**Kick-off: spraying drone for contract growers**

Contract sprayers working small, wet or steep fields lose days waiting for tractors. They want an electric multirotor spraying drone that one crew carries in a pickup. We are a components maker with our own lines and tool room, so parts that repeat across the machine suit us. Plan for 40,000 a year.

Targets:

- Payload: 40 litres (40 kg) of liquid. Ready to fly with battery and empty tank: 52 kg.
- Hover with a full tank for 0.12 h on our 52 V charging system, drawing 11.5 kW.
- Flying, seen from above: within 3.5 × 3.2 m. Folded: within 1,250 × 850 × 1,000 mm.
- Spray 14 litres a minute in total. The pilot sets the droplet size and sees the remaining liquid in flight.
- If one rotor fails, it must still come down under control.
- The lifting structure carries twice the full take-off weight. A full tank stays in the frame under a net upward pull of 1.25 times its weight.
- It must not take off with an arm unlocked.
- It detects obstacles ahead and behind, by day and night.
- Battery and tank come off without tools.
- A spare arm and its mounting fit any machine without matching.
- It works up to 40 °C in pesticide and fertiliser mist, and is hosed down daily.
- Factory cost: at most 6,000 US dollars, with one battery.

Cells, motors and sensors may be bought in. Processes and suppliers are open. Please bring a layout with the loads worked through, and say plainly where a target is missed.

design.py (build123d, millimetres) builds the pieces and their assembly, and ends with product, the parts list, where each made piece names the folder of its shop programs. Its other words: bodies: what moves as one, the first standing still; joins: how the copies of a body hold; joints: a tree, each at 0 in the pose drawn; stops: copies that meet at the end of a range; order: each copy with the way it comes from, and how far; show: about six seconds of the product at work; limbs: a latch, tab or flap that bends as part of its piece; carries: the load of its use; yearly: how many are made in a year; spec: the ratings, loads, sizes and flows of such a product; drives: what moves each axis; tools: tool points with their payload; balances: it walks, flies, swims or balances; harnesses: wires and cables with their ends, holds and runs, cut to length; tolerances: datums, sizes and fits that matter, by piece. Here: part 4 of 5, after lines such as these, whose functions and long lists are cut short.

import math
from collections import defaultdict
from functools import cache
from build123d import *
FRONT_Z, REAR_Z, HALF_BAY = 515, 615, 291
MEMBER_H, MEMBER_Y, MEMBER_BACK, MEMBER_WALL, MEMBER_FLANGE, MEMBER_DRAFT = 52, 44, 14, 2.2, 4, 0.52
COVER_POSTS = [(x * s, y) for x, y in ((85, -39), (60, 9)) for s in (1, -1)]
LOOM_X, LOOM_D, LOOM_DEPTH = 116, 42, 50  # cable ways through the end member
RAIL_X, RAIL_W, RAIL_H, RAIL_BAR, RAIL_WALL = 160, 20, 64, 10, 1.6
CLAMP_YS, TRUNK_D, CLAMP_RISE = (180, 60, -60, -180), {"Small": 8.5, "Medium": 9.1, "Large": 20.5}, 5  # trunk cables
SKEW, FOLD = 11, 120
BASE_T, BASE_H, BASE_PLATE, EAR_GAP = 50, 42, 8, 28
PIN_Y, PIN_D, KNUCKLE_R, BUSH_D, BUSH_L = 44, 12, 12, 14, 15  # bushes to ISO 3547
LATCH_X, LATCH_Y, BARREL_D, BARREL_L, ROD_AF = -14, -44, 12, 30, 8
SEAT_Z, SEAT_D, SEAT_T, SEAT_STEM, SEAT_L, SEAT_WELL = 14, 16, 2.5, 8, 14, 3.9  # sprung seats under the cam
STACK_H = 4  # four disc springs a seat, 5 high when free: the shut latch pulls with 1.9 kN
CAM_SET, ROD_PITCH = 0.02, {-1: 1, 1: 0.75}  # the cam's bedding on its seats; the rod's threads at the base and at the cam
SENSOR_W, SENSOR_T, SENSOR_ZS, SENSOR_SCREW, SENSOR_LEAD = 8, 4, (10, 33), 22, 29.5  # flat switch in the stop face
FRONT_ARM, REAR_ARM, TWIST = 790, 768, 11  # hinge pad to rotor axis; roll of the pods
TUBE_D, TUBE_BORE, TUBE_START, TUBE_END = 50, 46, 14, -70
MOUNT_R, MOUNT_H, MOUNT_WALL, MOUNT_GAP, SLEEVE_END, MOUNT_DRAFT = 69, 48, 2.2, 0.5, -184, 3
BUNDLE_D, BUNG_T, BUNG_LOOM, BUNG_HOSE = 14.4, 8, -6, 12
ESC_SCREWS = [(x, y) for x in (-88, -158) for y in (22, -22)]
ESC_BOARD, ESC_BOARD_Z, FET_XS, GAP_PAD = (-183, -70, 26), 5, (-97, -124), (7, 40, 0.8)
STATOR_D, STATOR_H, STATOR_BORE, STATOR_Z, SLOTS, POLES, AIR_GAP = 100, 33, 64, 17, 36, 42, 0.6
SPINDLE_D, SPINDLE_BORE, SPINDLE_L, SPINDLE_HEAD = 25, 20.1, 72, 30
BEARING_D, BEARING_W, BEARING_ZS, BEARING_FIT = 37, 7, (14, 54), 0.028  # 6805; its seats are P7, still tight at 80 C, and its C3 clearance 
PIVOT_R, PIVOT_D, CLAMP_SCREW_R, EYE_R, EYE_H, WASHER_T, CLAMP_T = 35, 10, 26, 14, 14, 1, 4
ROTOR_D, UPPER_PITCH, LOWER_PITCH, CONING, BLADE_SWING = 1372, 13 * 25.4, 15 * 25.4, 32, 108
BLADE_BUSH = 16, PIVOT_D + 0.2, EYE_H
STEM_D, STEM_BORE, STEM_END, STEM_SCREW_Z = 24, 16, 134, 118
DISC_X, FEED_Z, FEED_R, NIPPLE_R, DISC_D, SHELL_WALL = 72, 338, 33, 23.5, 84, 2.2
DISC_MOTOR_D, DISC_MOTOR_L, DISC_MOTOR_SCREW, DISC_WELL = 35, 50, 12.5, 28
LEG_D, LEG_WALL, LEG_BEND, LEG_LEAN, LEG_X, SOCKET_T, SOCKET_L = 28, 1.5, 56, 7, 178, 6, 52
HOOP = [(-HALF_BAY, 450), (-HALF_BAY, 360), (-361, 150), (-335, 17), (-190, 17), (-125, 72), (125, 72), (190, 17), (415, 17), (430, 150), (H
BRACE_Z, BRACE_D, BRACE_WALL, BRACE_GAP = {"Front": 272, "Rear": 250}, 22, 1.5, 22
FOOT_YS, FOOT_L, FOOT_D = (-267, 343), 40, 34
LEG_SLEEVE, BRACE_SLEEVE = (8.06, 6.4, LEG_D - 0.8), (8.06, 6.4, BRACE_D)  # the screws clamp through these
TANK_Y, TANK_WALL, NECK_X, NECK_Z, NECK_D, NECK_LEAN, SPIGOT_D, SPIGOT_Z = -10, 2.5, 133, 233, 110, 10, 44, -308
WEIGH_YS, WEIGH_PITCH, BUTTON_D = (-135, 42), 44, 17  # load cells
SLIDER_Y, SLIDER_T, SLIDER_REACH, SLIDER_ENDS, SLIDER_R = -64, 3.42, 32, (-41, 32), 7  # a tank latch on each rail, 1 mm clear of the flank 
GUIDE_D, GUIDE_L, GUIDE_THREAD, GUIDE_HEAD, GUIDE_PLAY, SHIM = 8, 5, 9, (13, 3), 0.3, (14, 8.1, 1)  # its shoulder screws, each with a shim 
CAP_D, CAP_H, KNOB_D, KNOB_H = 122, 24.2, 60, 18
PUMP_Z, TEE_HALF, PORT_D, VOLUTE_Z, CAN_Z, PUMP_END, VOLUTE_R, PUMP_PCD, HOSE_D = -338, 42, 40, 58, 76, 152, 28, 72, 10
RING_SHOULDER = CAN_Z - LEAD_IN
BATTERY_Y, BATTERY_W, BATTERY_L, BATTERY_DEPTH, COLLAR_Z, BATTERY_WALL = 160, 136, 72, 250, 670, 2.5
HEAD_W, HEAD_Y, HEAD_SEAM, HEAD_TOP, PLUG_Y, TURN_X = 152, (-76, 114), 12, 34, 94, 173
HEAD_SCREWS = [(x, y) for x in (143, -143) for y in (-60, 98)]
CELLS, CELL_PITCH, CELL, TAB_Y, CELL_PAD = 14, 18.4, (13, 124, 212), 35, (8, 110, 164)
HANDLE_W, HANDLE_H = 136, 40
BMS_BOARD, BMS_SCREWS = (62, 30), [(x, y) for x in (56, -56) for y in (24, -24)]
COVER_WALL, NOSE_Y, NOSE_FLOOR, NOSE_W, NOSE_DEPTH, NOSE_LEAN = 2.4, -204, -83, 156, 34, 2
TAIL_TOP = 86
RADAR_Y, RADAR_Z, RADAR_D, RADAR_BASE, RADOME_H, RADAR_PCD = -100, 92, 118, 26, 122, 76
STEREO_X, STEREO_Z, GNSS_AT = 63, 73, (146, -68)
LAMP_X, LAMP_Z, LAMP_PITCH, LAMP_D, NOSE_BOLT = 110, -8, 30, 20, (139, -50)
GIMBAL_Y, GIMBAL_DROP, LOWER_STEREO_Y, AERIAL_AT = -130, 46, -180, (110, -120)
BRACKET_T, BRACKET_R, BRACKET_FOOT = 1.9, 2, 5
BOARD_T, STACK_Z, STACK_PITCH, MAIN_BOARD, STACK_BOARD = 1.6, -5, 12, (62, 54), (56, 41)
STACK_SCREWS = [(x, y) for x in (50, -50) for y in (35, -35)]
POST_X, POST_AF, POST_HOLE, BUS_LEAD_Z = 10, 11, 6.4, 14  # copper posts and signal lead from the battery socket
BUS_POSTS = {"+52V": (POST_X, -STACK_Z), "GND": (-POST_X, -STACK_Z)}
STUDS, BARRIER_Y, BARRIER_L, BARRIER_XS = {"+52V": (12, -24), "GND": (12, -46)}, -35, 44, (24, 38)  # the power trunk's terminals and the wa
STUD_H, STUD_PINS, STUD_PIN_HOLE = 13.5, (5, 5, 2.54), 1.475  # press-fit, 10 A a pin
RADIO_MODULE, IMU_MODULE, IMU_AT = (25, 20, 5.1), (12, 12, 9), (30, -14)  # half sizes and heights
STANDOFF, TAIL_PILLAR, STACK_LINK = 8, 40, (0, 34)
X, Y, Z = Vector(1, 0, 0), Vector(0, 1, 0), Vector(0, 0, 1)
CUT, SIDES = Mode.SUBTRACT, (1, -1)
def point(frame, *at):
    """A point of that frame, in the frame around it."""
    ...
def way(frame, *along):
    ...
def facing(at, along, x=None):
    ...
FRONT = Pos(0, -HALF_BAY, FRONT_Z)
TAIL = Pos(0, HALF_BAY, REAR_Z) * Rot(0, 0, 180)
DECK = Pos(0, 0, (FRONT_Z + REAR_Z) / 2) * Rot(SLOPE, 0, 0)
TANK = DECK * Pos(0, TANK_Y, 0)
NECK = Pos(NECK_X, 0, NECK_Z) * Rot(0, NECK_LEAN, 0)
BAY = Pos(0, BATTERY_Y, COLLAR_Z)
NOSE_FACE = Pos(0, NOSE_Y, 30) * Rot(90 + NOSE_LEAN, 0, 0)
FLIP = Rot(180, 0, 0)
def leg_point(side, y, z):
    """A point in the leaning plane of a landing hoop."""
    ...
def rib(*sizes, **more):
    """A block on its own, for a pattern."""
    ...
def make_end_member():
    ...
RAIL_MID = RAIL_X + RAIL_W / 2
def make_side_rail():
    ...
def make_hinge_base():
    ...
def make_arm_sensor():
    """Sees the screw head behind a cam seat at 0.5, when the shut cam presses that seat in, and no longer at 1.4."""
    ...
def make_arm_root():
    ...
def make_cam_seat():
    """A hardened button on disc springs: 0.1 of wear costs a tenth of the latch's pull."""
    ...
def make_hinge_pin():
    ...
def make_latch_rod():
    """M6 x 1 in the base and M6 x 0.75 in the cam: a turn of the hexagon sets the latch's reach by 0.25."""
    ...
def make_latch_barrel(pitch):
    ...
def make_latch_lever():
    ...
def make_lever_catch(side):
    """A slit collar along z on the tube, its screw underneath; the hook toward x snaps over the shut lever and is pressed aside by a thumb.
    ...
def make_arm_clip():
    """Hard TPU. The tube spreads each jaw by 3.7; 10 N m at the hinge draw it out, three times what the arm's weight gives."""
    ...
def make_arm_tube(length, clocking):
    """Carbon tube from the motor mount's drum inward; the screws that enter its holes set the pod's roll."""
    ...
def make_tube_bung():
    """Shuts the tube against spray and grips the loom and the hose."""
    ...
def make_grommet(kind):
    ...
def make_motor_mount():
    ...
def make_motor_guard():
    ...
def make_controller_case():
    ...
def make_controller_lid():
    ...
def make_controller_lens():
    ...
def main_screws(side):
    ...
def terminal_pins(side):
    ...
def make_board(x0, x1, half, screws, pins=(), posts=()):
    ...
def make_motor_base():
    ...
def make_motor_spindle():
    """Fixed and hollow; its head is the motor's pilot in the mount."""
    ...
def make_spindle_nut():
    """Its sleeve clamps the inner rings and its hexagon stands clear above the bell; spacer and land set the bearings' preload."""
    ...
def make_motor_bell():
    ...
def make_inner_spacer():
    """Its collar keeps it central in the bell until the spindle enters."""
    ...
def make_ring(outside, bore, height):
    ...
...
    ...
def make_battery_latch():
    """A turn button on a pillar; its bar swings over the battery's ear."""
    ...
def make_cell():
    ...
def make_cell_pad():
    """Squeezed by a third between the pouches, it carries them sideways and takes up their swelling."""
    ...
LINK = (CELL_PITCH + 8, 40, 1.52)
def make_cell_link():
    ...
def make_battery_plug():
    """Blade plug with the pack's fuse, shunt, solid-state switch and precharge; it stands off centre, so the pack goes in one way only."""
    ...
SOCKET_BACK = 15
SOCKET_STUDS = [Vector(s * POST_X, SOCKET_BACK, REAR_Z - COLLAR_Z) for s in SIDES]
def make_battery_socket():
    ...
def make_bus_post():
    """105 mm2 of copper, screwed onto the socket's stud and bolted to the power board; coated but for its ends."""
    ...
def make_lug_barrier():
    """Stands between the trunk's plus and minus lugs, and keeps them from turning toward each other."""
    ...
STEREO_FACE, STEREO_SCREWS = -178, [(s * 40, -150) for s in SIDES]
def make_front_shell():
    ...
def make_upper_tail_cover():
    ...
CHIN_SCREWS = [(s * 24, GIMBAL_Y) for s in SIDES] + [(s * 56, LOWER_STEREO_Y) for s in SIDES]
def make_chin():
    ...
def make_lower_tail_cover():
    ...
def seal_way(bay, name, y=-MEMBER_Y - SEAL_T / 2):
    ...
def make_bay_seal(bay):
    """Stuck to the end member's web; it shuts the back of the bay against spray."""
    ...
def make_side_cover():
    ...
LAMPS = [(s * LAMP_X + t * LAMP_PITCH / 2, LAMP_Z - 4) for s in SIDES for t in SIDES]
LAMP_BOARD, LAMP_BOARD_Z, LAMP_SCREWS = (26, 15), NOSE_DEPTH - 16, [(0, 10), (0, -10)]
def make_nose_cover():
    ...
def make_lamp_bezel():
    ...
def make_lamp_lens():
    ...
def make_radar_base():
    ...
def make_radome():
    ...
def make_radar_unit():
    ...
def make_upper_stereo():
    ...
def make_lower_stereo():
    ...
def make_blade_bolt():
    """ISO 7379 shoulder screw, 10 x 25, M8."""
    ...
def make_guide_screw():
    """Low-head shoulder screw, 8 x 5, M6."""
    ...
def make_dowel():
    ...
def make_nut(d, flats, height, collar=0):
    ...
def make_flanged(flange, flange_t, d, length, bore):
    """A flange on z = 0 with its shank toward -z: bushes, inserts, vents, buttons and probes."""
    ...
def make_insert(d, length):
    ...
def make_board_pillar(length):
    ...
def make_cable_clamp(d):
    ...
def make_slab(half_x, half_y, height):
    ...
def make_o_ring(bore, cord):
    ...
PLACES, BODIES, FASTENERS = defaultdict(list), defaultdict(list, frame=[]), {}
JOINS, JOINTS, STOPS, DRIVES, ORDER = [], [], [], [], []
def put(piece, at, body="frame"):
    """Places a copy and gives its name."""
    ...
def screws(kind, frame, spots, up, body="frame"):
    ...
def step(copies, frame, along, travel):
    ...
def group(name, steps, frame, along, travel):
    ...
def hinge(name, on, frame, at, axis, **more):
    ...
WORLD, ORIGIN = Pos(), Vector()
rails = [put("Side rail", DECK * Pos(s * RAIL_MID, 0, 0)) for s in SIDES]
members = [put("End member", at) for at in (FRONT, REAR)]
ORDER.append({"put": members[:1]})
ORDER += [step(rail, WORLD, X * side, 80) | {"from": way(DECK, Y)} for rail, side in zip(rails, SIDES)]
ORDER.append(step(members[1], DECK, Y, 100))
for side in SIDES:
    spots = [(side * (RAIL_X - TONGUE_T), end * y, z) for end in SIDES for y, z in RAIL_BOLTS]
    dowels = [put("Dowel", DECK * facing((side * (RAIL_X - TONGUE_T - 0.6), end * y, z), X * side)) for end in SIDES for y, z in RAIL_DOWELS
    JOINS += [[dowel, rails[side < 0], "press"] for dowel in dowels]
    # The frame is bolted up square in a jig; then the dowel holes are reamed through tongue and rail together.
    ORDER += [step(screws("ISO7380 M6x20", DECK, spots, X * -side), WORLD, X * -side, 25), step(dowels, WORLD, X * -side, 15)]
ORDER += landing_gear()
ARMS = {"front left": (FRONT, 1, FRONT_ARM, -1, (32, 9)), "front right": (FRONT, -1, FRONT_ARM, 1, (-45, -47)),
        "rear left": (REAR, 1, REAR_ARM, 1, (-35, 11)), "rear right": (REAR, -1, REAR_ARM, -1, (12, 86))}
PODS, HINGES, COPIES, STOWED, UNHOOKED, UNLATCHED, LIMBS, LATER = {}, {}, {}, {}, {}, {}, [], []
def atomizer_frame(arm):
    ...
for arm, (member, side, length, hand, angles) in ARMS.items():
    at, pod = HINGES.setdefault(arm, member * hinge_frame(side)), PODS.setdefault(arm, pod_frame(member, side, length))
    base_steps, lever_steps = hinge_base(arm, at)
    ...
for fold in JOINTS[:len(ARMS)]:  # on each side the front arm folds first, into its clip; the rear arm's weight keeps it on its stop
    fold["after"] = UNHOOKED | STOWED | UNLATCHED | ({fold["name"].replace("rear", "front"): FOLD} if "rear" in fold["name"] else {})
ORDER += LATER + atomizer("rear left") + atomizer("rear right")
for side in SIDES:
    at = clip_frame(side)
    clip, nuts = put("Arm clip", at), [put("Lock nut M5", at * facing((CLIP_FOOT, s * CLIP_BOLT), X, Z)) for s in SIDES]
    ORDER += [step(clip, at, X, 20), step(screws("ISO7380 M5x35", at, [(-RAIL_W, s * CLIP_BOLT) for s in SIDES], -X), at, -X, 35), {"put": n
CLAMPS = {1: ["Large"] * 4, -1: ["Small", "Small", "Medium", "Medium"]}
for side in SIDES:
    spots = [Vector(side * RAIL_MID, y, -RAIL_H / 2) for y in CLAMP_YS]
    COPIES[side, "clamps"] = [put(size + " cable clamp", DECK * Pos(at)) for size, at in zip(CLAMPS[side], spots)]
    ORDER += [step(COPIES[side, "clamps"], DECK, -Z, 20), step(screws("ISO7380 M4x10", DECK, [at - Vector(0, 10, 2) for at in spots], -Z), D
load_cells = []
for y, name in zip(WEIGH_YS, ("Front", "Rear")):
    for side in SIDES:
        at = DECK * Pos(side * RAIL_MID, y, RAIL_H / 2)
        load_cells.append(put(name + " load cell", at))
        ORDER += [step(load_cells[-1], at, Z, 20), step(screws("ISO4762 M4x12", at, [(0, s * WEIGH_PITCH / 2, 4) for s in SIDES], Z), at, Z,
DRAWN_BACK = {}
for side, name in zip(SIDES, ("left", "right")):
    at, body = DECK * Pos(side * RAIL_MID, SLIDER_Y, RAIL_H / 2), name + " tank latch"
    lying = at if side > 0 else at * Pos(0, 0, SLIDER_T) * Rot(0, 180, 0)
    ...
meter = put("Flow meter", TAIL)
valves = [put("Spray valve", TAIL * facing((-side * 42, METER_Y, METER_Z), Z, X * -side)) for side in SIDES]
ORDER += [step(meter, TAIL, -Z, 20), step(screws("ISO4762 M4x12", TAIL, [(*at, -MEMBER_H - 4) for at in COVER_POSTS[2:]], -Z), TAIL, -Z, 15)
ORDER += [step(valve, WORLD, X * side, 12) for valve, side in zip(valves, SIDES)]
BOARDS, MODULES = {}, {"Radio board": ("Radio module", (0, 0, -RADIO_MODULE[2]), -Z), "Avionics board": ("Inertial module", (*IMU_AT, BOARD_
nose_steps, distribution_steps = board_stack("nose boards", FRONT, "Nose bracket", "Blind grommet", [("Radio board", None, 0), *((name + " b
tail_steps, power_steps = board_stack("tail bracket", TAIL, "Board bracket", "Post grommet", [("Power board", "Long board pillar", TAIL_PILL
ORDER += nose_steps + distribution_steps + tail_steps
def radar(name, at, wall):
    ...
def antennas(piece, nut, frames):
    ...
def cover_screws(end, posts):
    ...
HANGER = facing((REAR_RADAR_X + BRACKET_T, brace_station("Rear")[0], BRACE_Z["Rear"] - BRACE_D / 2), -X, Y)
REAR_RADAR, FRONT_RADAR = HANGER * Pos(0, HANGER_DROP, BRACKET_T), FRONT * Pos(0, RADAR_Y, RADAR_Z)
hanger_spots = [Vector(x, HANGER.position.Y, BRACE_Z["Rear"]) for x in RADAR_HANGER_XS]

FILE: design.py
ORDER += [step(put("Radar hanger", HANGER), WORLD, -Z, 20), step(screws("ISO7380 M5x35", WORLD, [p - Z * (BRACE_D / 2 + BRACKET_T) for p in hanger_spots], -Z), WORLD, -Z, 40),
          step([put("Lock nut M5", Pos(p + Z * BRACE_D / 2)) for p in hanger_spots], WORLD, Z, 15), *radar("rear radar", REAR_RADAR, BRACKET_T)]

# Battery collar with its socket and turn latches; the power board on its posts
collar, socket = put("Battery collar", BAY), put("Battery socket", BAY * Pos(0, PLUG_Y, 0))
steps = [{"put": [collar]}, step(socket, BAY, -Z, 80), step(screws("ISO7380 M4x10", BAY, SOCKET_SCREWS, Z), BAY, Z, 15)]
latches = []
for side, name in zip(SIDES, ("left", "right")):
    at, body = BAY * facing((side * TURN_X, TURN_Y, 3), Z, X * side), name + " battery latch"
    latch, insert, spring = put("Battery latch", at, body), put("Latch insert", at * Pos(0, 0, -1)), put("Latch spring washer", at * Pos(0, 0, HEAD_SEAM + 3.5))
    JOINS.append([insert, collar, "press"])
    hinge(body, "frame", at, ORIGIN, Z, holds_by=[spring, latch])
    steps.append(step(insert, at, Z, 12))
    latches += [step(latch, at, Z, 30), step(spring, at, Z, 12), step(screws("ISO7380 M4x25", at, [(0, 0, HEAD_SEAM + 4)], Z), at, Z, 35)]
ORDER += group("battery collar", steps, BAY, Z, 120)
ORDER.append(step(screws("ISO7380 M5x12", BAY, [foot + RAIL_TOP.z_dir * 3 for foot in COLLAR_FEET], RAIL_TOP.z_dir), DECK, Z, 13))
posts, inlet = [put("Bus post", BAY * facing(at + Y * PLUG_Y, Y, Z)) for at in SOCKET_STUDS], BOARDS["Power board"] * Pos(0, 0, BOARD_T)
ORDER += [step(posts, WORLD, Y, 120), *power_steps, step([put("Contact washer", inlet * Pos(*at)) for at in BUS_POSTS.values()], inlet, Z, 20),
          step(screws("ISO7380 M6x12", inlet, [(*at, 1.5) for at in BUS_POSTS.values()], Z), inlet, Z, 25)]

# Nose
chin, GIMBAL = put("Chin", FRONT), FRONT * Pos(0, GIMBAL_Y, NOSE_FLOOR)
yoke, camera = put("Gimbal yoke", GIMBAL), put("Pilot camera", GIMBAL * Pos(0, 0, -GIMBAL_DROP), "camera tilt")
hinge("camera tilt", "frame", GIMBAL, Z * -GIMBAL_DROP, X, range=[0, 90])
DRIVES.append({"joint": "camera tilt", "by": [yoke, camera], "rated": 0.05, "peak": 0.1, "speed": 90})
inserts = [put("Nose insert", FRONT * NOSE_FACE * facing((s * NOSE_BOLT[0], NOSE_BOLT[1], -COVER_WALL), -Z)) for s in SIDES]
JOINS += [[insert, chin, "press"] for insert in inserts]
cheeks = [put("Side cover", FRONT * facing((s * 155, 0, 30), (s, 0, -0.035), Y * s) * Pos(s * -108, -64, 0)) for s in SIDES]
JOINS += [[cheek, chin, "glue"] for cheek in cheeks]
AERIALS = [FRONT * facing((s * AERIAL_AT[0], AERIAL_AT[1], NOSE_FLOOR), -Z) for s in SIDES]
ORDER += group("chin", [{"put": [chin]}, step(inserts, FRONT, Y, 10), step([yoke, camera], FRONT, -Z, 15), step(put("Lower stereo camera", FRONT * Pos(0, LOWER_STEREO_Y, NOSE_FLOOR)), FRONT, -Z, 80),
                        step(screws("ISO7380 M3x8", FRONT, [(*at, NOSE_FLOOR + COVER_WALL) for at in CHIN_SCREWS], Z), FRONT, Z, 15), *antennas("Radio aerial", "Thin nut M8", AERIALS)], FRONT, -Z, 100)
ORDER += group("front shell", [{"put": [put("Front shell", FRONT)]}, {"put": [put("Upper stereo camera", FRONT)], "path": [Y * 14, Z * -70]},
                               step(screws("TAPPING 2.9x9.5", FRONT, [(*at, RADAR_Z - 12) for at in STEREO_SCREWS], -Z), FRONT, -Z, 50), *radar("front radar", FRONT_RADAR, COVER_WALL)], FRONT, Z, 60)
ORDER += cover_screws(FRONT, COVER_POSTS) + [step(cheek, FRONT, X * side, 10) for cheek, side in zip(cheeks, SIDES)]
FACE = FRONT * NOSE_FACE
nose = put("Nose cover", FACE)
LAMP_BOARDS = [FACE * Pos(s * LAMP_X, LAMPS[0][1], LAMP_BOARD_Z) for s in SIDES]
bezels, lenses = [put("Lamp bezel", FACE * Pos(s * LAMP_X, LAMPS[0][1], NOSE_DEPTH)) for s in SIDES], [put("Lamp lens", FACE * Pos(*at, NOSE_DEPTH)) for at in LAMPS]
JOINS += [[copy, nose, "glue"] for copy in bezels + lenses]
ORDER += group("nose cover", [{"put": [nose]}, step(bezels, FACE, Z, 10), step(lenses, FACE, Z, 20), step([put("Lamp board", at) for at in LAMP_BOARDS], FACE, -Z, 30),
                              step([c for at in LAMP_BOARDS for c in screws("TAPPING 2.9x9.5", at, LAMP_SCREWS, -Z)], FACE, -Z, 35)], FRONT, -Y, 30)
ORDER.append(step(screws("ISO7380 M4x10", FACE, [(s * NOSE_BOLT[0], NOSE_BOLT[1], COVER_WALL) for s in SIDES], Z), FACE, Z, 50))

# Tank with its pumps
TEE = TANK * Pos(0, 0, PUMP_Z)
PUMPS = {name: TEE * facing(ORIGIN, X * side, Z * -side) for name, side in zip(("pump left", "pump right"), SIDES)}
tank, tee = put("Tank", TANK), put("Outlet tee", TEE)
JOINS += [[tank, cell, "rests"] for cell in load_cells]
JOINS.append([tee, tank, "weld"])
DRAIN, PROBE = TEE * facing((0, 0, -TEE_FOOT - 2), -Z, X), TEE * facing(PROBE_AT, Y, X)
steps = [{"put": [tee]}, step(put("Outlet filter", TEE * Pos(0, 0, PLUG_L - TEE_FOOT - 2)), TEE, -Z, 60), step(put("Port gasket", DRAIN * Pos(0, 0, -2.25)), TEE, -Z, 10),
         step(put("Filter plug", DRAIN), TEE, -Z, 15), step(put("Level probe", PROBE), PROBE, Z, 15)]
for body, at in PUMPS.items():
    can, spindle, case, volute = put("Pump can", at), put("Pump spindle", at), put("Pump motor", at), put("Pump volute", at)
    impeller, magnet, cup = put("Impeller", at, body), put("Impeller magnet", at * Pos(0, 0, CAN_Z + 5), body), put("Magnet cup", at, body)
    JOINS += [[spindle, can, "glue"], [magnet, impeller, "glue"], [magnet, cup, "magnet"]]  # cup and impeller turn as one through the can's wall, without touching
    COPIES[body, "motor"], COPIES[body, "volute"] = case, volute
    hinge(body, "frame", at, Z * CAN_Z, Z)
    DRIVES.append({"joint": body, "by": [case, cup], "rated": 0.1, "peak": 0.2, "speed": 54000})
    pump = [{"put": [can]}, step(put("Pump O-ring", at * Pos(0, 0, RING_SHOULDER - 1.1)), at, -Z, 8), *group(body + " impeller", [{"put": [impeller]}, step(magnet, at, Z, 25)], at, -Z, 35),
            step(spindle, at, -Z, 50), step(volute, at, -Z, 20), step([case, cup], at, Z, 40), step(screws("ISO4762 M3x12", at, [p + Z * (CAN_Z - 3.5) for p in PUMP_BOLTS], -Z), at, -Z, 40)]
    steps += [step(put("Pump collar", at * Pos(0, 0, TEE_HALF - 10)), at, Z, 15), step(put("Port gasket", at * Pos(0, 0, TEE_HALF - 0.25)), at, Z, 15), *group(body, pump, at, Z, 15)]
FILLER = TANK * NECK
cap, vent = put("Tank cap", FILLER), put("Vent valve", FILLER * Pos(0, 0, CAP_SEAT + 3 + KNOB_H))
vent_nut = put("Thin nut M12", FILLER * facing((0, 0, CAP_SEAT + 0.4 + KNOB_H), -Z))
closing = group("tank cap", [{"put": [cap]}, step(vent, FILLER, Z, 15), step(vent_nut, FILLER, -Z, 12)], FILLER, Z, 25)
closing[-1]["turn"] = {"at": FILLER.position, "axis": way(FILLER, Z), "angle": 90}
ORDER += group("tank", [{"put": [tank]}, *group("pumps", steps, TEE, -Z, 20), step(put("Cap gasket", FILLER), FILLER, Z, 10), step(put("Strainer", FILLER * Pos(0, 0, GASKET_T)), FILLER, Z, 80),
                        step(put("Cap gasket", FILLER * Pos(0, 0, GASKET_T + STRAINER_RIM)), FILLER, Z, 10), *closing], DECK, Z, 620)
ORDER[-1]["aside"] = DRAWN_BACK

# Tail
GNSS = [TAIL * Pos(-s * GNSS_AT[0], GNSS_AT[1], TAIL_TOP) for s in SIDES]
ORDER += [step(put("Lower tail cover", TAIL), TAIL, -Z, 150), *group("upper tail cover", [{"put": [put("Upper tail cover", TAIL)]}, *antennas("Satellite antenna", "Thin nut M12", GNSS)], TAIL, Z, 50)]
ORDER += cover_screws(TAIL, COVER_POSTS[:2])

# Battery
case, lid, plug = put("Battery case", BAY, "battery"), put("Battery lid", BAY, "battery"), put("Battery plug", BAY * Pos(0, PLUG_Y, 0), "battery")
cells = [put("Cell", BAY * Pos(x, 0, CELL_Z), "battery") for x in CELL_XS]
cushions = [put("Cell pad", BAY * facing(((k - CELLS / 2) * CELL_PITCH - CELL_PAD[0] / 2, 0, CELL_Z + 12 + CELL_PAD[2] / 2), X, Y), "battery") for k in range(CELLS + 1)]
THERMISTOR = BAY * Pos(CELL_XS[9], CELL[1] / 2 - 3.5, CELL_Z + CELL[2])
thermistor = put("Thermistor", THERMISTOR, "battery")
JOINS += [[pad, cell, "glue"] for pad, cell in zip(cushions, cells + cells[-1:])] + [[thermistor, cells[9], "glue"]]
LINK_Z = CELL_Z + CELL[2] + 5
links = [put("Cell link", BAY * Pos(x + CELL_PITCH / 2, -TAB_Y * (-1) ** k, LINK_Z), "battery") for k, x in enumerate(CELL_XS[:-1])]
button = put("Battery button", BAY * Pos(0, -52, HEAD_TOP), "battery")
JOINS += [[copy, case, "glue"] for copy in cells + [plug]] + [[link, cells[k + n], "solder"] for k, link in enumerate(links) for n in (0, 1)]
sinks, fillers = [put("Heat sink", BAY * at, "battery") for at in SINKS], [put("Gap filler", BAY * Rot(0, 0, turn), "battery") for turn in (0, 180)]
JOINS += [[copy, case, "glue"] for copy in sinks + [lid]] + [[filler, sink, "glue"] for filler, sink in zip(fillers, sinks[::2])]  # the bonds also seal the pack
BMS = BAY * Pos(0, 0, BMS_Z) * FLIP
lid_steps = [{"put": [lid]}, step(button, BAY, Z, 20), step(put("Button nut", BAY * facing((0, -52, HEAD_TOP - BATTERY_WALL), -Z), "battery"), BAY, -Z, 12),
             step(put("Battery handle", BAY * Pos(0, 0, HEAD_TOP) * Rot(90, 0, 0), "battery"), BAY, Z, 10),
             step(screws("ISO7380 M5x10", BAY, [(s * HANDLE_W, 0, HEAD_TOP - BATTERY_WALL) for s in SIDES], -Z, "battery"), BAY, -Z, 35),
             step(put("Battery board", BMS, "battery"), BAY, -Z, 25), step(screws("TAPPING 2.9x9.5", BMS, [(*at, BOARD_T) for at in BMS_SCREWS], Z, "battery"), BAY, -Z, 25)]
stacking = [{"put": cushions[:1]}, *(step(copy, BAY, X, 20) for pair in zip(cells, cushions[1:]) for copy in pair)]
ORDER += group("battery", [{"put": [case]}, *({"put": [sink], "path": [way(at, Y * -10), Z * 260]} for sink, at in zip(sinks, SINKS)),
                           *group("cell stack", stacking + [step(links, BAY, Z, 50), step(thermistor, BAY, Z, 15)], BAY, Z, 270), {"put": fillers, "in_place": "poured"}, step(plug, BAY, Z, 45),
                           *group("battery lid", lid_steps, BAY, Z, 40),
                           step(screws("TAPPING 3.5x13", BAY, [(*at, HEAD_POST + 2) for at in HEAD_SCREWS], Z, "battery"), BAY, Z, 35)], BAY, Z, 340) + latches
JOINTS.append({"name": "battery", "type": "slide", "on": "frame", "moves": "battery", "at": BAY.position, "axis": Z, "range": [0, 260], "comes_out": True, "holds_by": "hand",
               "after": {"left battery latch": 90, "right battery latch": 90}})  # lifted by hand; in flight the two latches hold it down
STOPS.append({"joint": "battery", "at": 0, "between": [case, collar]})

# ---------------------------------------------------------------- wiring and hoses
# +52V: 14 cells, 30 Ah, through the plug's 600 A fuse and 500 A solid-state switch (worked by the battery's button and board; a drone
#   has no stop button), the socket and two copper posts to the power board: 250 A in a full hover, 440 A with all rotors at rated
#   torque; the flight controller reads the pack's shunt and holds the sum under 500 A. Half goes by the power trunk to the distribution
#   board. Each of the two feeds four controllers through 80 A fuses and XT90, 31 A each in a hover and 77 A for seconds; the power
#   board also feeds pumps (2.5 A, 4 A fuses) and discs (7.5 A, 10 A fuses).
# +12V: one 75 V step-down converter on each of those boards, behind a fuse and a surge clamp, for radars, cameras, lamps, valves and
#   sensors. The board stack is fed from both through a diode each, so a short on either leaves the flight controller and the radio running.
# Rotor motors: sensorless and current controlled, 60 A a phase at rated torque; leads and supply plug into the controller.
#   Each takes its throttle as a pulse on a wire of its own; the motors' own CAN bus (250 kbit/s) is the reserve and reports back.
# The other CAN bus (500 kbit/s) joins sensors, battery, spray and radio boards. The stereo cameras work out distances themselves;
# Pump and disc motors have their own drivers and take a pulse from the spray board by the signal trunk; it also switches the
#   valves and reads flow meter, empty-tank probe and load cells. The avionics board reads the latch sensors and switches the lamps.
# Each hose is stretched over a nipple and held by an ear clip, or pushed into the flow meter

CAN, MOTOR_CAN, DATA, VIDEO = ["CANH", "CANL", "GND"], ["MCANH", "MCANL", "GND"], ["+12V", "GND", "CANH", "CANL"], ["TXP", "TXN", "RXP", "RXN"]
BRIDGE = ["LOAD_E", "GND", "LOAD_P", "LOAD_N"]
THROTTLES = [f"PULSE{k}" for k in range(1, 9)]
ARM_BUS = {arm: [*MOTOR_CAN, THROTTLES[2 * k], *MOTOR_CAN, THROTTLES[2 * k + 1]] for k, arm in enumerate(ARMS)}
TRUNK = CAN + ["PUMP_L", "PUMP_R", "DISC_L", "DISC_R", "VALVE_L", "VALVE_R", "FLOW_L", "FLOW_R", "EMPTY", "ARM_REAR"]
FLIGHT_TRUNK = MOTOR_CAN + THROTTLES[4:] + ["+12V_SPARE"] * 2
STACK_BUS = ["+12V_STACK", "GND", "+12V_STACK", *TRUNK, "ARM_FRONT", "LAMP", "LOAD_E", "LOAD_P", "LOAD_N", *MOTOR_CAN, *THROTTLES]
HANDS = {"left": 1, "right": -1}

# Sockets of the two main boards: family, place, nets
PORTS = {
    "Distribution board": {
        "front radar": ("GH", (-9, 47), DATA), "upper stereo": ("GH", (9, 47), DATA), "gimbal": ("GH", (12, 7), DATA), "lower stereo": ("GH", (12, -6), DATA),
        "trunk": ("GH", (-8, 7), TRUNK), "flight trunk": ("GH", (-8, -6), FLIGHT_TRUNK),
        **{f"{hand} {name}": ("GH", (side * x, y), nets) for hand, side in HANDS.items() for name, x, y, nets in (
            ("arm", 47, 47, ARM_BUS["front " + hand]), ("arm sensor", 26, 47, ["+12V", "GND", "ARM_FRONT"]), ("lamp", 32, 34, ["+12V", "LAMP"]), ("load cells", 9.5, 20, BRIDGE * 2))}},
    "Power board": {
        "trunk": ("GH", (10, 26), TRUNK), "flight trunk": ("GH", (-10, 26), FLIGHT_TRUNK),
        "pumps": ("XH", (14, -29), ["+52V_PL", "GND", "PUMP_L", "+52V_PR", "GND", "PUMP_R", "+12V", "GND", "EMPTY"]),
        "rear radar": ("GH", (-18, 36), DATA), "meter": ("GH", (0, 36), ["+12V", "GND", "FLOW_L", "FLOW_R", "+12V", "VALVE_L", "+12V", "VALVE_R"]),
        **{f"{hand} {name}": (family, (-side * x, y), nets) for hand, side in HANDS.items() for name, family, x, y, nets in (
            ("arm", "GH", 47, 47, ARM_BUS["rear " + hand]), ("disc", "VH", 36, 36, ["+52V_D" + hand[0].upper(), "GND", "DISC_" + hand[0].upper()]),
            ("arm sensor", "GH", 26, 47, ["+12V", "GND", "ARM_REAR"]), ("antenna", "GH", 10, 47, DATA))}}}
XT90_Y, PHASE_AMPS, DISC_AMPS = 13, 60, 7.5
HOVER_AMPS, HARNESSES = 31, []
COLOURS = {**{"+52V" + branch: "red" for branch in ("", "_PL", "_PR", "_DL", "_DR", *(f"_M{k}>+52V" for k in (1, 2, 3, 4)))}, "+12V": "orange", "+12V_SPARE": "orange", "GND": "black",
           "CANH": "yellow", "CANL": "green", "MCANH": "yellow", "MCANL": "green", "LOAD_E": "red", "LOAD_P": "green"}


def port_ref(board, port):
    return f"J{list(PORTS[board]).index(port) + 11}"


def port(board, name):
    return {"board": board + "-1", "ref": port_ref(board, name), "fitted_in_place": True, "keyed": "length and label"}


def end_on(copy, by, frame, at, out, **more):
    return {"on": copy, "by": by, "at": point(frame, at), "out": way(frame, out)} | more


def hold(frame, at, along, **more):
    return {"at": point(frame, at), "along": way(frame, along)} | more


def through(frame, *points):
    return [point(frame, at) for at in points]


def wires(nets, start, end, size, amps, first=1):
    return [[net, f"{start}.{first + k}", f"{end}.{k + 1}", f"{size} {COLOURS.get(net, 'white')}", amps if net[0] in "+GV" else 0.05] for k, net in enumerate(nets)]


def cable(nets, start, end, amps, first=1, mm2=0.14, d=3.2, kind="cable"):
    cores = [[net, str(first + k), str(k + 1), COLOURS.get(net, "white"), amps if net[0] in "+GV" else 0.05] for k, net in enumerate(nets)]
    return {"kind": f"{len(nets)}x{mm2} {kind}", "d": d, "from": start, "to": end, "cores": cores}


def harness(name, after, ends, runs, holds={}, **conductors):
    """Runs are (start, points, end) or with a cover; their cut lengths stand in LENGTHS, by kind of harness."""
    lengths = LENGTHS[max((kind for kind in LENGTHS if set(kind.split()) <= set(name.split())), key=len)]
    laid = [{"via": [a, length, *points, b]} | ({"cover": cover[0]} if cover else {}) for (a, points, b, *cover), length in zip(runs, lengths)]
    HARNESSES.append({"name": name, "after": after, "ends": ends, "holds": holds, "runs": laid, **conductors})


def lead(name, after, board, socket, unit, points, amps, d=3.2):
    harness(name, after, {"plug": port(board, socket), "unit": unit}, [("plug", points, "unit")], cables=[cable(PORTS[board][socket][2], "plug", "unit", amps, d=d)])


LENGTHS = {"phases": [92], "front loom": [150, 955, 80, 100, 100, 82, 105, 105], "rear loom": [150, 935, 79, 100, 100, 81, 105, 105, 430, 160], "rear hose": [920, 440],
           "front left sensor": [255], "front right sensor": [270], "rear left sensor": [290], "rear right sensor": [250], "socket bus": [115],
           "left trunk": [124, 124, 124, 210, 195, 135, 190, 190, 134, 134, 128, 127], "right trunk": [124, 124, 124, 215, 195, 130, 190, 190, 200, 185, 215, 175],
           "front radar": [75], "upper stereo": [65], "gimbal": [105], "video": [105], "lower stereo": [120], "lamp": [185], "aerial": [170], "antenna": [200],
           "rear radar": [410, 200, 110], "meter and valves": [205, 38, 110, 110], "pump feed": [365, 175, 60], "pumps": [210, 330, 200], "pump hose": [355],
           "pack": [133], "pack switch": [85], "pack button": [60], "pack thermistor": [100], "cell taps": [125, 150, 140, 120, 100, 80, 60, 39, 27, 30, 45, 65, 85, 110, 130, 140]}

for arm, (member, side, length, _, _) in ARMS.items():
    rear, hand, pod, joint = "rear" in arm, arm.split()[1], PODS[arm], HINGES[arm]
    board, bay, s, after = ("Power board", TAIL, -side, "@power board") if rear else ("Distribution board", FRONT, side, "@distribution board")
    ends, conductors, cables = {"signal": port(board, hand + " arm")}, [], []
    holds = {"grommet": hold(bay, (s * LOOM_X, 2 - MEMBER_Y, 0), Y, by=COPIES[arm, "grommet"]), "bung": hold(pod, (TUBE_END - 3, 0, BUNG_LOOM), X, by=COPIES[arm, "bung"])}
    runs = [("signal", through(bay, (s * 62, -122, 40), (s * 105, -100, 22)), "grommet"),
            ("grommet", [point(bay, s * 145, 8, -5 * rear), point(joint, -BASE_T, 0, 0) - Z * 7 * rear, point(joint, 40, 0, 0) - Z * 7 * rear], "bung", "braid")]
    for k, (level, half) in enumerate((("upper", pod), ("lower", pod * FLIP))):
        rotor = f"{arm} {level} rotor"
        pads = {"board": COPIES[rotor, "board"], "out": way(half, X), "after": COPIES[rotor, "board"]}
        outlet, bullets = 1 + k + 2 * (s < 0), pads | {"by": "bullet", "amps": 80, "mm2": 10}
        ends |= {level + " plug": {"board": board + "-1", "ref": f"J{outlet}", "fitted_in_place": True, "keyed": "either socket serves"},
                 level + " supply": bullets | {"ref": "J1"}, level + " bus": pads | {"ref": "J3", "fitted_in_place": True}}
        runs += [(level + " plug", [], "grommet"), ("bung", through(half, (-30, 22, -14)), level + " supply"), ("bung", through(half, (-34, 24, -2)), level + " bus")]
        conductors += wires(["GND", f"+52V_M{outlet}>+52V"], level + " plug", level + " supply", "AWG10 silicone", HOVER_AMPS)
        cables.append(cable(MOTOR_CAN + [ARM_BUS[arm][4 * k + 3] + ">PULSE"], "signal", level + " bus", 0.05, 1 + 4 * k, d=3.4, kind="screened twisted-pair robot cable"))
        winding = end_on(COPIES[rotor, "stator"], "lead", half, (0, 41, MOUNT_H + STATOR_Z - 4.5), -Z, row=way(half, X), pitch=6.4)
        harness(rotor + " phases", f"@{rotor} controller", {"pads": bullets | {"ref": "J2"}, "winding": winding}, [("pads", through(half, (-30, 45, 14)), "winding")],
                wires=[[phase, f"pads.{n + 1}", f"winding.{n + 1}", "AWG8 silicone black", PHASE_AMPS] for n, phase in enumerate("UVW")])
    if rear:
        stem = atomizer_frame(arm)
        ends["disc"] = end_on(COPIES[arm, "disc motor"], "lead", stem, (DISC_X, 0, FEED_Z - 2.5 - DISC_MOTOR_L), -Z)
        ends["disc plug"] = port(board, hand + " disc")
        runs.append(("bung", [point(pod, -25, 0, -10), *through(stem, (0, 5.5, STEM_START), (0, 5.5, STEM_END), (30, 6, 210))], "disc", "twisted"))
        runs.append(("disc plug", through(bay, (s * 62, -130, 26), (s * 105, -104, 14)), "grommet"))
        conductors += wires(PORTS[board][hand + " disc"][2], "disc plug", "disc", "AWG20 silicone", DISC_AMPS)
        valve = valves[side < 0]
        harness(arm + " hose", after, {"valve": end_on(valve, "fitting", TAIL, (s * VALVE_X, METER_Y, METER_Z + 22), Z),
                                       "nipple": end_on(COPIES[arm, "feed"], "fitting", stem, (DISC_X - NIPPLE_R, 0, FEED_Z - 16.5), -Z, after=f"@atomizer {hand}")},
                [("valve", [point(bay, s * 104, METER_Y + 3, -22), point(bay, s * 138, METER_Y, 7), point(joint, -BASE_T, 0, 0) + Z * 9, point(joint, 40, 0, 0) + Z * 9], "bung"),
                 ("bung", through(stem, (0, -2, STEM_START), (0, -2, STEM_END), (22, -2, 210)), "nipple")],
                {"bung": hold(pod, (TUBE_END - 3, 0, BUNG_HOSE), X, by=COPIES[arm, "bung"])}, cables=[{"kind": "PU hose, 7 bore", "d": HOSE_D, "from": "valve", "to": "nipple"}])
    harness(arm + " loom", after, ends, runs, holds, wires=conductors, cables=cables)
    sensor = end_on(COPIES[arm, "sensor"], "lead", joint, (-SENSOR_T, LATCH_Y, SENSOR_LEAD), -X)
    height = point(bay.inverse() * joint, -36, LATCH_Y, SENSOR_LEAD).Z
    lead(arm + " sensor", after, board, hand + " arm sensor", sensor, [*through(bay, (s * 60, -136, 34), (s * 120, -110, height), (s * 141, -60, height), (s * 150, -47, height)), point(joint, -38, LATCH_Y - 1, SENSOR_LEAD)], 0.02, 2.4)

# Trunks under the rails: power on the left, signals on the right; the load cells' leads join them
LEAD_SHIFT = (11, -11)
for hand, side in HANDS.items():
    drops = [RAIL_H / 2 + CLAMP_RISE + TRUNK_D[size] / 2 for size in CLAMPS[side]]
    holds = {f"clamp {k + 1}": hold(DECK, (side * RAIL_MID, y, -drops[k]), -Y, by=COPIES[side, "clamps"][k]) for k, y in enumerate(CLAMP_YS)}
    holds["nose"] = hold(FRONT, seal_way("Nose", hand + " trunk", -58), -Y)
    holds["tail"] = hold(TAIL, seal_way("Tail", hand + " trunk", -58), Y)
    ends, conductors, cables = {"cells": port("Distribution board", hand + " load cells")}, [], []
    runs = [(f"clamp {k}", [], f"clamp {k + 1}", "braid") for k in (1, 2, 3)]
    runs += [("clamp 4", through(FRONT, (side * 128, 45, -64), seal_way("Nose", hand + " trunk", -30)), "nose", "braid"), ("nose", through(FRONT, (side * 100, -100, -50), (side * 50, -135, -15)), "cells")]
    for k, (y, clamp) in enumerate(zip(WEIGH_YS, ("clamp 4", "clamp 3"))):
        ends[f"cell {k + 1}"] = end_on(load_cells[2 * k + (side < 0)], "lead", DECK, (side * (RAIL_MID + 9), y + LEAD_SHIFT[k], RAIL_H / 2 + 6), X * side)
        runs.append((f"cell {k + 1}", through(DECK, (side * (RAIL_MID + 22), y + 1.2 * LEAD_SHIFT[k], 12), (side * (RAIL_MID + 18), y + LEAD_SHIFT[k] - 6, -30)), clamp))
        cables.append(cable(BRIDGE, "cells", f"cell {k + 1}", 0.01, 1 + 4 * k, d=2.8))
    if side > 0:
        runs.append(("tail", through(TAIL, (-122, 10, -72), (-152, 52, -77)), "clamp 1", "braid"))
        for k, net in enumerate(STUDS):
            for bay, board in (("nose", "Distribution board"), ("tail", "Power board")):
                frame, (x, y) = BOARDS[board] * Pos(0, 0, BOARD_T + STUD_H), STUDS[net]
                left = way(frame, X).X
                ends[f"{bay} stud {k + 1}"] = end_on(board + "-1", "ring M6", frame, (left * x, y), X * left, row=way(frame, Z), mm2=35)  # on top of J5 and J6
                runs.append((bay, [point(frame, left * 75, y - 4, 2)], f"{bay} stud {k + 1}"))
            conductors.append([net, f"tail stud {k + 1}.1", f"nose stud {k + 1}.1", "AWG2 silicone " + COLOURS[net], 4 * HOVER_AMPS])
    else:
        runs.append(("tail", through(TAIL, (124, 40, -68)), "clamp 1", "braid"))
        for name, nets in (("trunk", TRUNK), ("flight trunk", FLIGHT_TRUNK)):
            ends |= {"front " + name: port("Distribution board", name), "rear " + name: port("Power board", name)}
            runs += [("rear " + name, through(TAIL, (50, -128, -40), (100, -95, -66)), "tail"), ("nose", through(FRONT, (-98, -100, -60), (-50, -128, -35)), "front " + name)]
            cables.append(cable(nets, "front " + name, "rear " + name, 0.5, mm2=0.08, d=4, kind="twisted-pair cable"))
    harness(hand + " trunk", "@power board", ends, runs, holds, wires=conductors, cables=cables)

# The battery's bus, from its socket to the back of the power board
harness("socket bus", "@power board", {"socket": end_on(socket, "lead", BAY, (0, PLUG_Y + SOCKET_BACK, SOCKET_STUDS[0].Z + BUS_LEAD_Z), Y),
                                      "plug": {"board": "Power board-1", "ref": "J8", "fitted_in_place": True}},
        [("socket", through(TAIL, (0, -MEMBER_Y, BUS_LEAD_Z)), "plug")], cables=[cable(CAN, "socket", "plug", 0.05)])

# Nose
lead("front radar", "@front shell", "Distribution board", "front radar", end_on(COPIES["front radar"], "lead", FRONT_RADAR, (0, -4, 3), -Z), through(FRONT, (-6, -122, 58)), 1)
lead("upper stereo", "@front shell", "Distribution board", "upper stereo", end_on("Upper stereo camera-1", "lead", FRONT, (20, -156, STEREO_Z - 3), Y), [], 0.2)
lead("gimbal", "@front shell", "Distribution board", "gimbal", end_on(yoke, "lead", GIMBAL, ORIGIN, Z), [], 0.4)
harness("video", "@chin", {"radio": {"board": "Radio board-1", "ref": "J4", "after": "Radio board-1"}, "camera": end_on(yoke, "lead", GIMBAL, Y * 4, Z)},
        [("radio", through(FRONT, (0, -80, -74), (0, -108, -62)), "camera")], cables=[cable(VIDEO, "radio", "camera", 0.05, d=2.8, kind="twisted-pair cable")])
lead("lower stereo", "@front shell", "Distribution board", "lower stereo", end_on("Lower stereo camera-1", "lead", FRONT, (0, LOWER_STEREO_Y, NOSE_FLOOR), Z), [], 0.2)
for k, (hand, side) in enumerate(HANDS.items()):
    lead(hand + " lamp", "@front shell", "Distribution board", hand + " lamp", {"board": f"Lamp board-{k + 1}", "ref": "J1", "out": way(FACE, -Z)}, through(FRONT, (side * 60, -170, 20)), 0.15)
    harness(hand + " aerial", "@chin", {"radio": {"board": "Radio board-1", "ref": f"J{k + 2}", "exit": X * side, "after": "Radio board-1"}, "aerial": end_on(f"Radio aerial-{k + 1}", "lead", AERIALS[k], Z * -10, -Z)},
            [("radio", through(FRONT, (side * 36, -64, -66), (side * 70, -126, -72), (side * 98, -128, -56)), "aerial")], cables=[{"kind": "coax 1.13", "d": 1.13, "from": "radio", "to": "aerial"}])
    lead(hand + " antenna", "@tank", "Power board", hand + " antenna", end_on(f"Satellite antenna-{k + 1}", "lead", GNSS[k], Z * -10, -Z), through(TAIL, (-side * 50, -138, 55), (-side * 125, -95, 52)), 0.1)

# Tail: rear radar, flow meter and valves, pumps
BRACE, LEG_TIE = Pos(0, HANGER.position.Y, BRACE_Z["Rear"]), [(5 * upper + lower) / 6 for upper, lower in zip(HOOP[-2], HOOP[-3])]
harness("rear radar", "@rear radar", {"plug": port("Power board", "rear radar"), "unit": end_on(COPIES["rear radar"], "lead", REAR_RADAR, Z * 3, -Z)},
        [("plug", through(TAIL, (-45, -128, -40), (-60, -80, -74), seal_way("Tail", "rear radar"), (-62, -20, -79)), "leg"), ("leg", through(BRACE, (176, -40, 25)), "brace"), ("brace", through(BRACE, (112, -8, -45)), "unit")],
        {"leg": hold(WORLD, leg_point(1, *LEG_TIE) - X * (LEG_D / 2 + 2), leg_point(1, *HOOP[-3]) - leg_point(1, *HOOP[-2]), tie="Landing hoop-1"),
         "brace": hold(BRACE, (135, -BRACE_D / 2 - 2, 0), X, tie="Rear brace-1")}, cables=[cable(DATA, "plug", "unit", 1)])
nets = PORTS["Power board"]["meter"][2]
harness("meter and valves", "@power board",
        {"plug": port("Power board", "meter"), "meter": end_on(meter, "lead", TAIL, (0, -5, -68), -Y),
         **{hand: end_on(valves[side < 0], "lead", TAIL, (-side * 52, METER_Y, METER_Z + 12), Z) for hand, side in HANDS.items()}},
        [("plug", through(TAIL, (2, -136, 0), (2, -120, -62), seal_way("Tail", "meter", -70)), "fork", "braid"), ("fork", [], "meter"), *(("fork", through(TAIL, (-side * 46, -14, -70)), hand) for hand, side in HANDS.items())],
        {"fork": hold(TAIL, seal_way("Tail", "meter", -40), Y)},
        wires=wires(nets[:4], "plug", "meter", "AWG26", 0.1) + wires(nets[4:6], "plug", "left", "AWG26", 0.4, 5) + wires(nets[6:], "plug", "right", "AWG26", 0.4, 7))
nets = PORTS["Power board"]["pumps"][2]
TANK_PLUG = point(BRACE, -90, -75, 15)  # with this and the two push-in hoses undone and its two latches drawn back, the tank lifts out
harness("pump feed", "@power board", {"plug": port("Power board", "pumps"), "coupler": {"by": "M17 9", "at": TANK_PLUG, "out": Y, "mates": "pumps.plug"}},
        [("plug", through(TAIL, (20, -134, -50), (56, -85, -72), seal_way("Tail", "pumps"), (64, -18, -78)), "leg", "braid"), ("leg", through(BRACE, (-172, -28, 70)), "brace", "braid"), ("brace", [], "coupler", "braid")],
        {"leg": hold(WORLD, leg_point(-1, *LEG_TIE) + X * (LEG_D / 2 + 3), leg_point(-1, *HOOP[-3]) - leg_point(-1, *HOOP[-2]), tie="Landing hoop-2"),
         "brace": hold(BRACE, (-135, 0, BRACE_D / 2 + 3), X, tie="Rear brace-1")}, wires=wires(nets, "plug", "coupler", "AWG22", 2))
harness("pumps", "@tank",
        {"plug": {"by": "M17 9", "at": TANK_PLUG, "out": -Y, "mates": "pump feed.coupler"}, "probe": end_on("Level probe-1", "lead", PROBE, Z * 10, Z),
         **{hand: end_on(COPIES["pump " + hand, "motor"], "lead", PUMPS["pump " + hand], (0, 28, PUMP_END - 9), Y) for hand in HANDS}},
        [("plug", [], end) for end in ("probe", *HANDS)],
        cables=[cable(nets[:3], "plug", "left", 2, 1, 0.34, 4.2), cable(nets[3:6], "plug", "right", 2, 4, 0.34, 4.2), cable(nets[6:], "plug", "probe", 0.01, 7)])
for hand, side in HANDS.items():
    harness(hand + " pump hose", "@tank", {"pump": end_on(COPIES["pump " + hand, "volute"], "fitting", PUMPS["pump " + hand], (0, OUTLET_END, OUTLET_Z), Y),
                                           "meter": end_on(meter, "fitting", TAIL, (-side * METER_INLET, METER_Y, METER_Z - 40), -Z)},
            [("pump", through(TEE, (side * 45, 220, 40)), "meter")], cables=[{"kind": "PU hose, 9 bore", "d": 12, "from": "pump", "to": "meter"}])

# Inside the battery: the pack's poles to its plug, a sense wire from every joint, the switch's control, the thermistor and the button
for pole, net, side in (("minus", "GND", -1), ("plus", "+52V", 1)):
    tab = end_on(cells[-(side > 0)], "weld", BAY, (side * CELL_XS[-1], TAB_Y, LINK_Z), Z, row=Y, pitch=11)
    harness("pack " + pole, plug, {"tab": tab, "plug": end_on(plug, "lead", BAY, (side * 42, PLUG_Y, 16), X * side, row=Y, pitch=11)},
            [("tab", through(BAY, (side * 105, 70, 12)), "plug")], wires=wires([net] * 2, "tab", "plug", "AWG2 silicone", 4 * HOVER_AMPS))
TAPS = ["GND", *(f"CELL{k}" for k in range(1, CELLS)), "+52V"]
taps = [(cells[0], CELL_XS[0], 1, 0), *((link, x + CELL_PITCH / 2, -(-1) ** k, LINK[2]) for k, (link, x) in enumerate(zip(links, CELL_XS))), (cells[-1], CELL_XS[-1], 1, 0)]
harness("cell taps", plug, {"plug": {"board": "Battery board-1", "ref": "J1"},
                            **{f"tap {k}": end_on(copy, "solder", BAY, (x, row * (TAB_Y - 17), LINK_Z + z), Z) for k, (copy, x, row, z) in enumerate(taps)}},
        [("plug", [], "tape", "tape"), *(("tape", [], f"tap {k}") for k in range(len(taps)))], {"tape": hold(BAY, (CELL_XS[7], 0, LINK_Z - 2), X, by="tape", on=cells[7])},
        wires=[[net, f"plug.{k + 1}", f"tap {k}.1", "AWG26 " + COLOURS.get(net, "white"), 0.1] for k, net in enumerate(TAPS)])
SWITCH = CAN + ["ENABLE", "SHUNT_P", "SHUNT_N"]
harness("pack switch", plug, {"plug": {"board": "Battery board-1", "ref": "J2"}, "switch": end_on(plug, "lead", BAY, (0, PLUG_Y - 15, 12), -Y)},
        [("plug", through(BAY, (10, 45, -8)), "switch")], wires=wires(SWITCH, "plug", "switch", "AWG26", 0.05))
harness("pack thermistor", plug, {"plug": {"board": "Battery board-1", "ref": "J4"}, "bead": end_on(thermistor, "lead", THERMISTOR, Z * 2, Z)},
        [("plug", through(BAY, (44, 42, -8)), "bead")], wires=wires(["HEAT", "GND"], "plug", "bead", "AWG26", 0.01))
harness("pack button", "Battery board-1", {"plug": {"board": "Battery board-1", "ref": "J3"}, "button": end_on(button, "solder", BAY, (0, -52, HEAD_TOP - 12), -Z)},
        [("plug", through(BAY, (-12, -38, 2)), "button")], wires=wires(["BUTTON", "GND"], "plug", "button", "AWG26", 0.01))

def copies(name, piece):
    return [at * piece for at in PLACES[name]]


if __name__ == "__main__":
    assembly = Compound(children=[
        *copies("End member", make_end_member()),  # End member
        *copies("Side rail", make_side_rail()),  # Side rail
        *copies("Hinge base", make_hinge_base()),  # Hinge base
        *copies("Arm root", make_arm_root()),  # Arm root
        *copies("Hinge pin", make_hinge_pin()),  # Hinge pin
        *copies("Latch rod", make_latch_rod()),  # Latch rod
        *copies("Latch barrel", make_latch_barrel(ROD_PITCH[-1])),  # Latch barrel
        *copies("Cam barrel", make_latch_barrel(ROD_PITCH[1])),  # Cam barrel
        *copies("Arm clip", make_arm_clip()),  # Arm clip
        *copies("Latch lever", make_latch_lever()),  # Latch lever
        *copies("Cam seat", make_cam_seat()),  # Cam seat
        *copies("Lever catch A", make_lever_catch(1)),  # Lever catch A
        *copies("Lever catch B", make_lever_catch(-1)),  # Lever catch B
        *copies("Tube bung", make_tube_bung()),  # Tube bung
        *copies("Loom grommet", make_grommet('Loom')),  # Loom grommet
        *copies("Blind grommet", make_grommet('Blind')),  # Blind grommet
        *copies("Post grommet", make_grommet('Post')),  # Post grommet
        *copies("Motor mount", make_motor_mount()),  # Motor mount
        *copies("Motor guard", make_motor_guard()),  # Motor guard
        *copies("Controller case", make_controller_case()),  # Controller case
        *copies("Controller lid", make_controller_lid()),  # Controller lid
        *copies("Red lens", make_controller_lens()),  # Red lens
        *copies("Green lens", make_controller_lens()),  # Green lens
        *copies("Controller board", make_board(*ESC_BOARD, ESC_SCREWS)),  # Controller board
        *copies("Motor base", make_motor_base()),  # Motor base
        *copies("Motor spindle", make_motor_spindle()),  # Motor spindle
        *copies("Spindle nut", make_spindle_nut()),  # Spindle nut
        *copies("Motor bell", make_motor_bell()),  # Motor bell
        *copies("Inner spacer", make_inner_spacer()),  # Inner spacer
        *copies("Blade clamp", make_blade_clamp()),  # Blade clamp
        *copies("Hub cap", make_hub_cap()),  # Hub cap
        *copies("Upper blade CCW", make_blade(UPPER_PITCH, 1)),  # Upper blade CCW
        *copies("Upper blade CW", make_blade(UPPER_PITCH, -1)),  # Upper blade CW
        *copies("Lower blade CCW", make_blade(LOWER_PITCH, 1)),  # Lower blade CCW
        *copies("Lower blade CW", make_blade(LOWER_PITCH, -1)),  # Lower blade CW
        *copies("Blade bush", make_ring(*BLADE_BUSH)),  # Blade bush
        *copies("Atomizer stem", make_atomizer_stem()),  # Atomizer stem
        *copies("Atomizer shell A", make_atomizer_shell(1)),  # Atomizer shell A
        *copies("Atomizer shell B", make_atomizer_shell(-1)),  # Atomizer shell B
        *copies("Feed plate", make_feed_plate()),  # Feed plate
        *copies("Spray disc", make_spray_disc()),  # Spray disc
        *copies("Disc ring", make_disc_ring()),  # Disc ring
        *copies("Landing hoop", make_landing_hoop()),  # Landing hoop
        *copies("Foot", make_ring(FOOT_D, LEG_D + 0.1, FOOT_L)),  # Foot
        *copies("Front leg socket", make_leg_socket(FRONT_Z)),  # Front leg socket
        *copies("Rear leg socket", make_leg_socket(REAR_Z)),  # Rear leg socket
        *copies("Front brace", make_cross_brace('Front')),  # Front brace
        *copies("Rear brace", make_cross_brace('Rear')),  # Rear brace
        *copies("Brace end", make_brace_end()),  # Brace end
        *copies("Leg sleeve", make_ring(*LEG_SLEEVE)),  # Leg sleeve
        *copies("Brace sleeve", make_ring(*BRACE_SLEEVE)),  # Brace sleeve
        *copies("Board bracket", make_bracket(*BOARD_BRACKET)),  # Board bracket
        *copies("Nose bracket", make_bracket(*NOSE_BRACKET)),  # Nose bracket
        *copies("Radar hanger", make_bracket(*RADAR_HANGER)),  # Radar hanger
        *copies("Tank", make_tank()),  # Tank
        *copies("Tank latch", make_tank_latch()),  # Tank latch
        *copies("Tank cap", make_tank_cap()),  # Tank cap
        *copies("Strainer", make_strainer()),  # Strainer
        *copies("Outlet tee", make_outlet_tee()),  # Outlet tee
        *copies("Filter plug", make_filter_plug()),  # Filter plug
        *copies("Pump collar", make_pump_collar()),  # Pump collar
        *copies("Pump volute", make_pump_volute()),  # Pump volute
        *copies("Pump can", make_pump_can()),  # Pump can
        *copies("Impeller", make_impeller()),  # Impeller
        *copies("Battery collar", make_battery_collar()),  # Battery collar
        *copies("Battery case", make_battery_case()),  # Battery case
        *copies("Battery lid", make_battery_lid()),  # Battery lid
        *copies("Battery handle", make_battery_handle()),  # Battery handle
        *copies("Battery latch", make_battery_latch()),  # Battery latch
        *copies("Heat sink", make_heat_sink()),  # Heat sink
        *copies("Bus post", make_bus_post()),  # Bus post
        *copies("Lug barrier", make_lug_barrier()),  # Lug barrier
        *copies("Cell pad", make_cell_pad()),  # Cell pad
        *copies("Cell link", make_cell_link()),  # Cell link
        *copies("Battery board", make_board(-BMS_BOARD[0], *BMS_BOARD, BMS_SCREWS)),  # Battery board
        *copies("Front shell", make_front_shell()),  # Front shell
        *copies("Chin", make_chin()),  # Chin
        *copies("Nose cover", make_nose_cover()),  # Nose cover
        *copies("Upper tail cover", make_upper_tail_cover()),  # Upper tail cover
        *copies("Lower tail cover", make_lower_tail_cover()),  # Lower tail cover
        *copies("Side cover", make_side_cover()),  # Side cover
        *copies("Nose seal", make_bay_seal('Nose')),  # Nose seal
        *copies("Tail seal", make_bay_seal('Tail')),  # Tail seal
        *copies("Lamp bezel", make_lamp_bezel()),  # Lamp bezel
        *copies("Lamp board", make_board(-LAMP_BOARD[0], *LAMP_BOARD, LAMP_SCREWS)),  # Lamp board
        *copies("Radar base", make_radar_base()),  # Radar base
        *copies("Radome", make_radome()),  # Radome
        *copies("Distribution board", make_board(-MAIN_BOARD[0], *MAIN_BOARD, main_screws(1), terminal_pins(1))),  # Distribution board
        *copies("Power board", make_board(-MAIN_BOARD[0], *MAIN_BOARD, main_screws(-1), terminal_pins(-1), BUS_POSTS.values())),  # Power board
        *copies("Spray board", make_board(-STACK_BOARD[0], *STACK_BOARD, STACK_SCREWS)),  # Spray board
        *copies("Avionics board", make_board(-STACK_BOARD[0], *STACK_BOARD, STACK_SCREWS)),  # Avionics board
        *copies("Radio board", make_board(-STACK_BOARD[0], *STACK_BOARD, STACK_SCREWS)),  # Radio board
        *copies("Stator", make_stator()),  # Stator
        *copies("Magnet ring", make_magnet_ring()),  # Magnet ring
        *copies("Bearing inner ring", make_ring(28.8, SPINDLE_D, BEARING_W)),  # Bearing inner ring
        *copies("Bearing outer ring", make_ring(BEARING_D, 29.2, BEARING_W)),  # Bearing outer ring
        *copies("Blade bolt", make_blade_bolt()),  # Blade bolt
        *copies("Blade washer", make_ring(24, PIVOT_D + 0.2, WASHER_T)),  # Blade washer
        *copies("Blade spring washer", make_ring(21, PIVOT_D + 0.2, WASHER_T)),  # Blade spring washer
        *copies("Front left arm tube", make_arm_tube(FRONT_ARM, -SKEW - TWIST)),  # Front left arm tube
        *copies("Front right arm tube", make_arm_tube(FRONT_ARM, SKEW + TWIST)),  # Front right arm tube
        *copies("Rear arm tube", make_arm_tube(REAR_ARM, SKEW - TWIST)),  # Rear arm tube
        *copies("Hinge bush", make_flanged(20, 1, BUSH_D, BUSH_L - 1, PIN_D + 0.03)),  # Hinge bush
        *copies("Pin washer", make_ring(18, 6.4, 1.6)),  # Pin washer
        *copies("Dowel", make_dowel()),  # Dowel
        *copies("Disc spring stack", make_ring(SEAT_D, SEAT_STEM + 0.2, STACK_H)),  # Disc spring stack
        *copies("Contact washer", make_ring(14, 6.4, 1.5)),  # Contact washer
        *copies("Arm sensor", make_arm_sensor()),  # Arm sensor
        *copies("Thermal pad", make_slab(GAP_PAD[0] / 2, GAP_PAD[1] / 2, GAP_PAD[2])),  # Thermal pad
        *copies("Radio gap pad", make_slab(*RADIO_MODULE[:2], STANDOFF - BRACKET_T - RADIO_MODULE[2])),  # Radio gap pad
        *copies("Gap filler", make_gap_filler()),  # Gap filler
        *copies("Radio module", make_slab(*RADIO_MODULE)),  # Radio module
        *copies("Inertial module", make_slab(*IMU_MODULE)),  # Inertial module
        *copies("Stem nut", make_nut(20, 30, 10)),  # Stem nut
        *copies("Thin nut M8", make_nut(8, 13, 4)),  # Thin nut M8
        *copies("Thin nut M12", make_nut(12, 18, 6)),  # Thin nut M12
        *copies("Lock nut M4", make_nut(4, 7, 3.2, 1.8)),  # Lock nut M4
        *copies("Lock nut M5", make_nut(5, 8, 4.7, 1.5)),  # Lock nut M5
        *copies("Disc motor", make_disc_motor()),  # Disc motor
        *copies("Disc motor shaft", make_disc_shaft()),  # Disc motor shaft
        *copies("Latch insert", make_insert(4, 6)),  # Latch insert
        *copies("Latch spring washer", make_ring(9, 4.3, 0.5)),  # Latch spring washer
        *copies("Nose insert", make_flanged(10, 4, 6, 2.4, 4)),  # Nose insert
        *copies("Clinch standoff", make_ring(4.2, 3, STANDOFF)),  # Clinch standoff
        *copies("Bracket foot", make_ring(7.1, 4, BRACKET_FOOT)),  # Bracket foot
        *copies("Long board pillar", make_board_pillar(TAIL_PILLAR)),  # Long board pillar
        *copies("Board pillar", make_board_pillar(STACK_PITCH)),  # Board pillar
        *copies("Large cable clamp", make_cable_clamp(TRUNK_D['Large'])),  # Large cable clamp
        *copies("Small cable clamp", make_cable_clamp(TRUNK_D['Small'])),  # Small cable clamp
        *copies("Medium cable clamp", make_cable_clamp(TRUNK_D['Medium'])),  # Medium cable clamp
        *copies("Stacking header", rib(-20.2, 20.2, -2.5, 2.5, -STACK_PITCH, 0)),  # Stacking header
        *copies("Front load cell", make_load_cell(WEIGH_YS[0])),  # Front load cell
        *copies("Rear load cell", make_load_cell(WEIGH_YS[1])),  # Rear load cell
        *copies("Tank latch screw", make_guide_screw()),  # Tank latch screw
        *copies("Tank latch shim", make_ring(*SHIM)),  # Tank latch shim
        *copies("Tank latch spring", make_ring(GUIDE_HEAD[0], GUIDE_D + 0.2, GUIDE_L - SLIDER_T - SHIM[2])),  # Tank latch spring
        *copies("Flow meter", make_flow_meter()),  # Flow meter
        *copies("Spray valve", make_spray_valve()),  # Spray valve
        *copies("Level probe", make_flanged(18, 10, 12, 11, 0)),  # Level probe
        *copies("Outlet filter", make_ring(29, 28.4, TEE_SEAT + TEE_FOOT - PLUG_L - 1)),  # Outlet filter
        *copies("Port gasket", make_ring(PORT_D - 2, PLUG_D + 0.5, 2.5)),  # Port gasket
        *copies("Cap gasket", make_ring(NECK_D + 0.2, 100.5, GASKET_T)),  # Cap gasket
        *copies("Vent valve", make_flanged(20, 2.5, 12, 11, 3)),  # Vent valve
        *copies("Pump motor", make_pump_motor()),  # Pump motor
        *copies("Magnet cup", make_magnet_cup()),  # Magnet cup
        *copies("Pump spindle", make_pump_spindle()),  # Pump spindle
        *copies("Impeller magnet", make_ring(24, 10, 18)),  # Impeller magnet
        *copies("Pump O-ring", make_o_ring(52.4, 2)),  # Pump O-ring
        *copies("Cell", make_cell()),  # Cell
        *copies("Thermistor", rib(-2.5, 2.5, -2, 2, 0, 2)),  # Thermistor
        *copies("Battery plug", make_battery_plug()),  # Battery plug
        *copies("Battery socket", make_battery_socket()),  # Battery socket
        *copies("Battery button", make_flanged(19, 2, 16, 12, 0)),  # Battery button
        *copies("Button nut", make_nut(16, 19, 3)),  # Button nut
        *copies("Lamp lens", make_lamp_lens()),  # Lamp lens
        *copies("Radar unit", make_radar_unit()),  # Radar unit
        *copies("Upper stereo camera", make_upper_stereo()),  # Upper stereo camera
        *copies("Lower stereo camera", make_lower_stereo()),  # Lower stereo camera
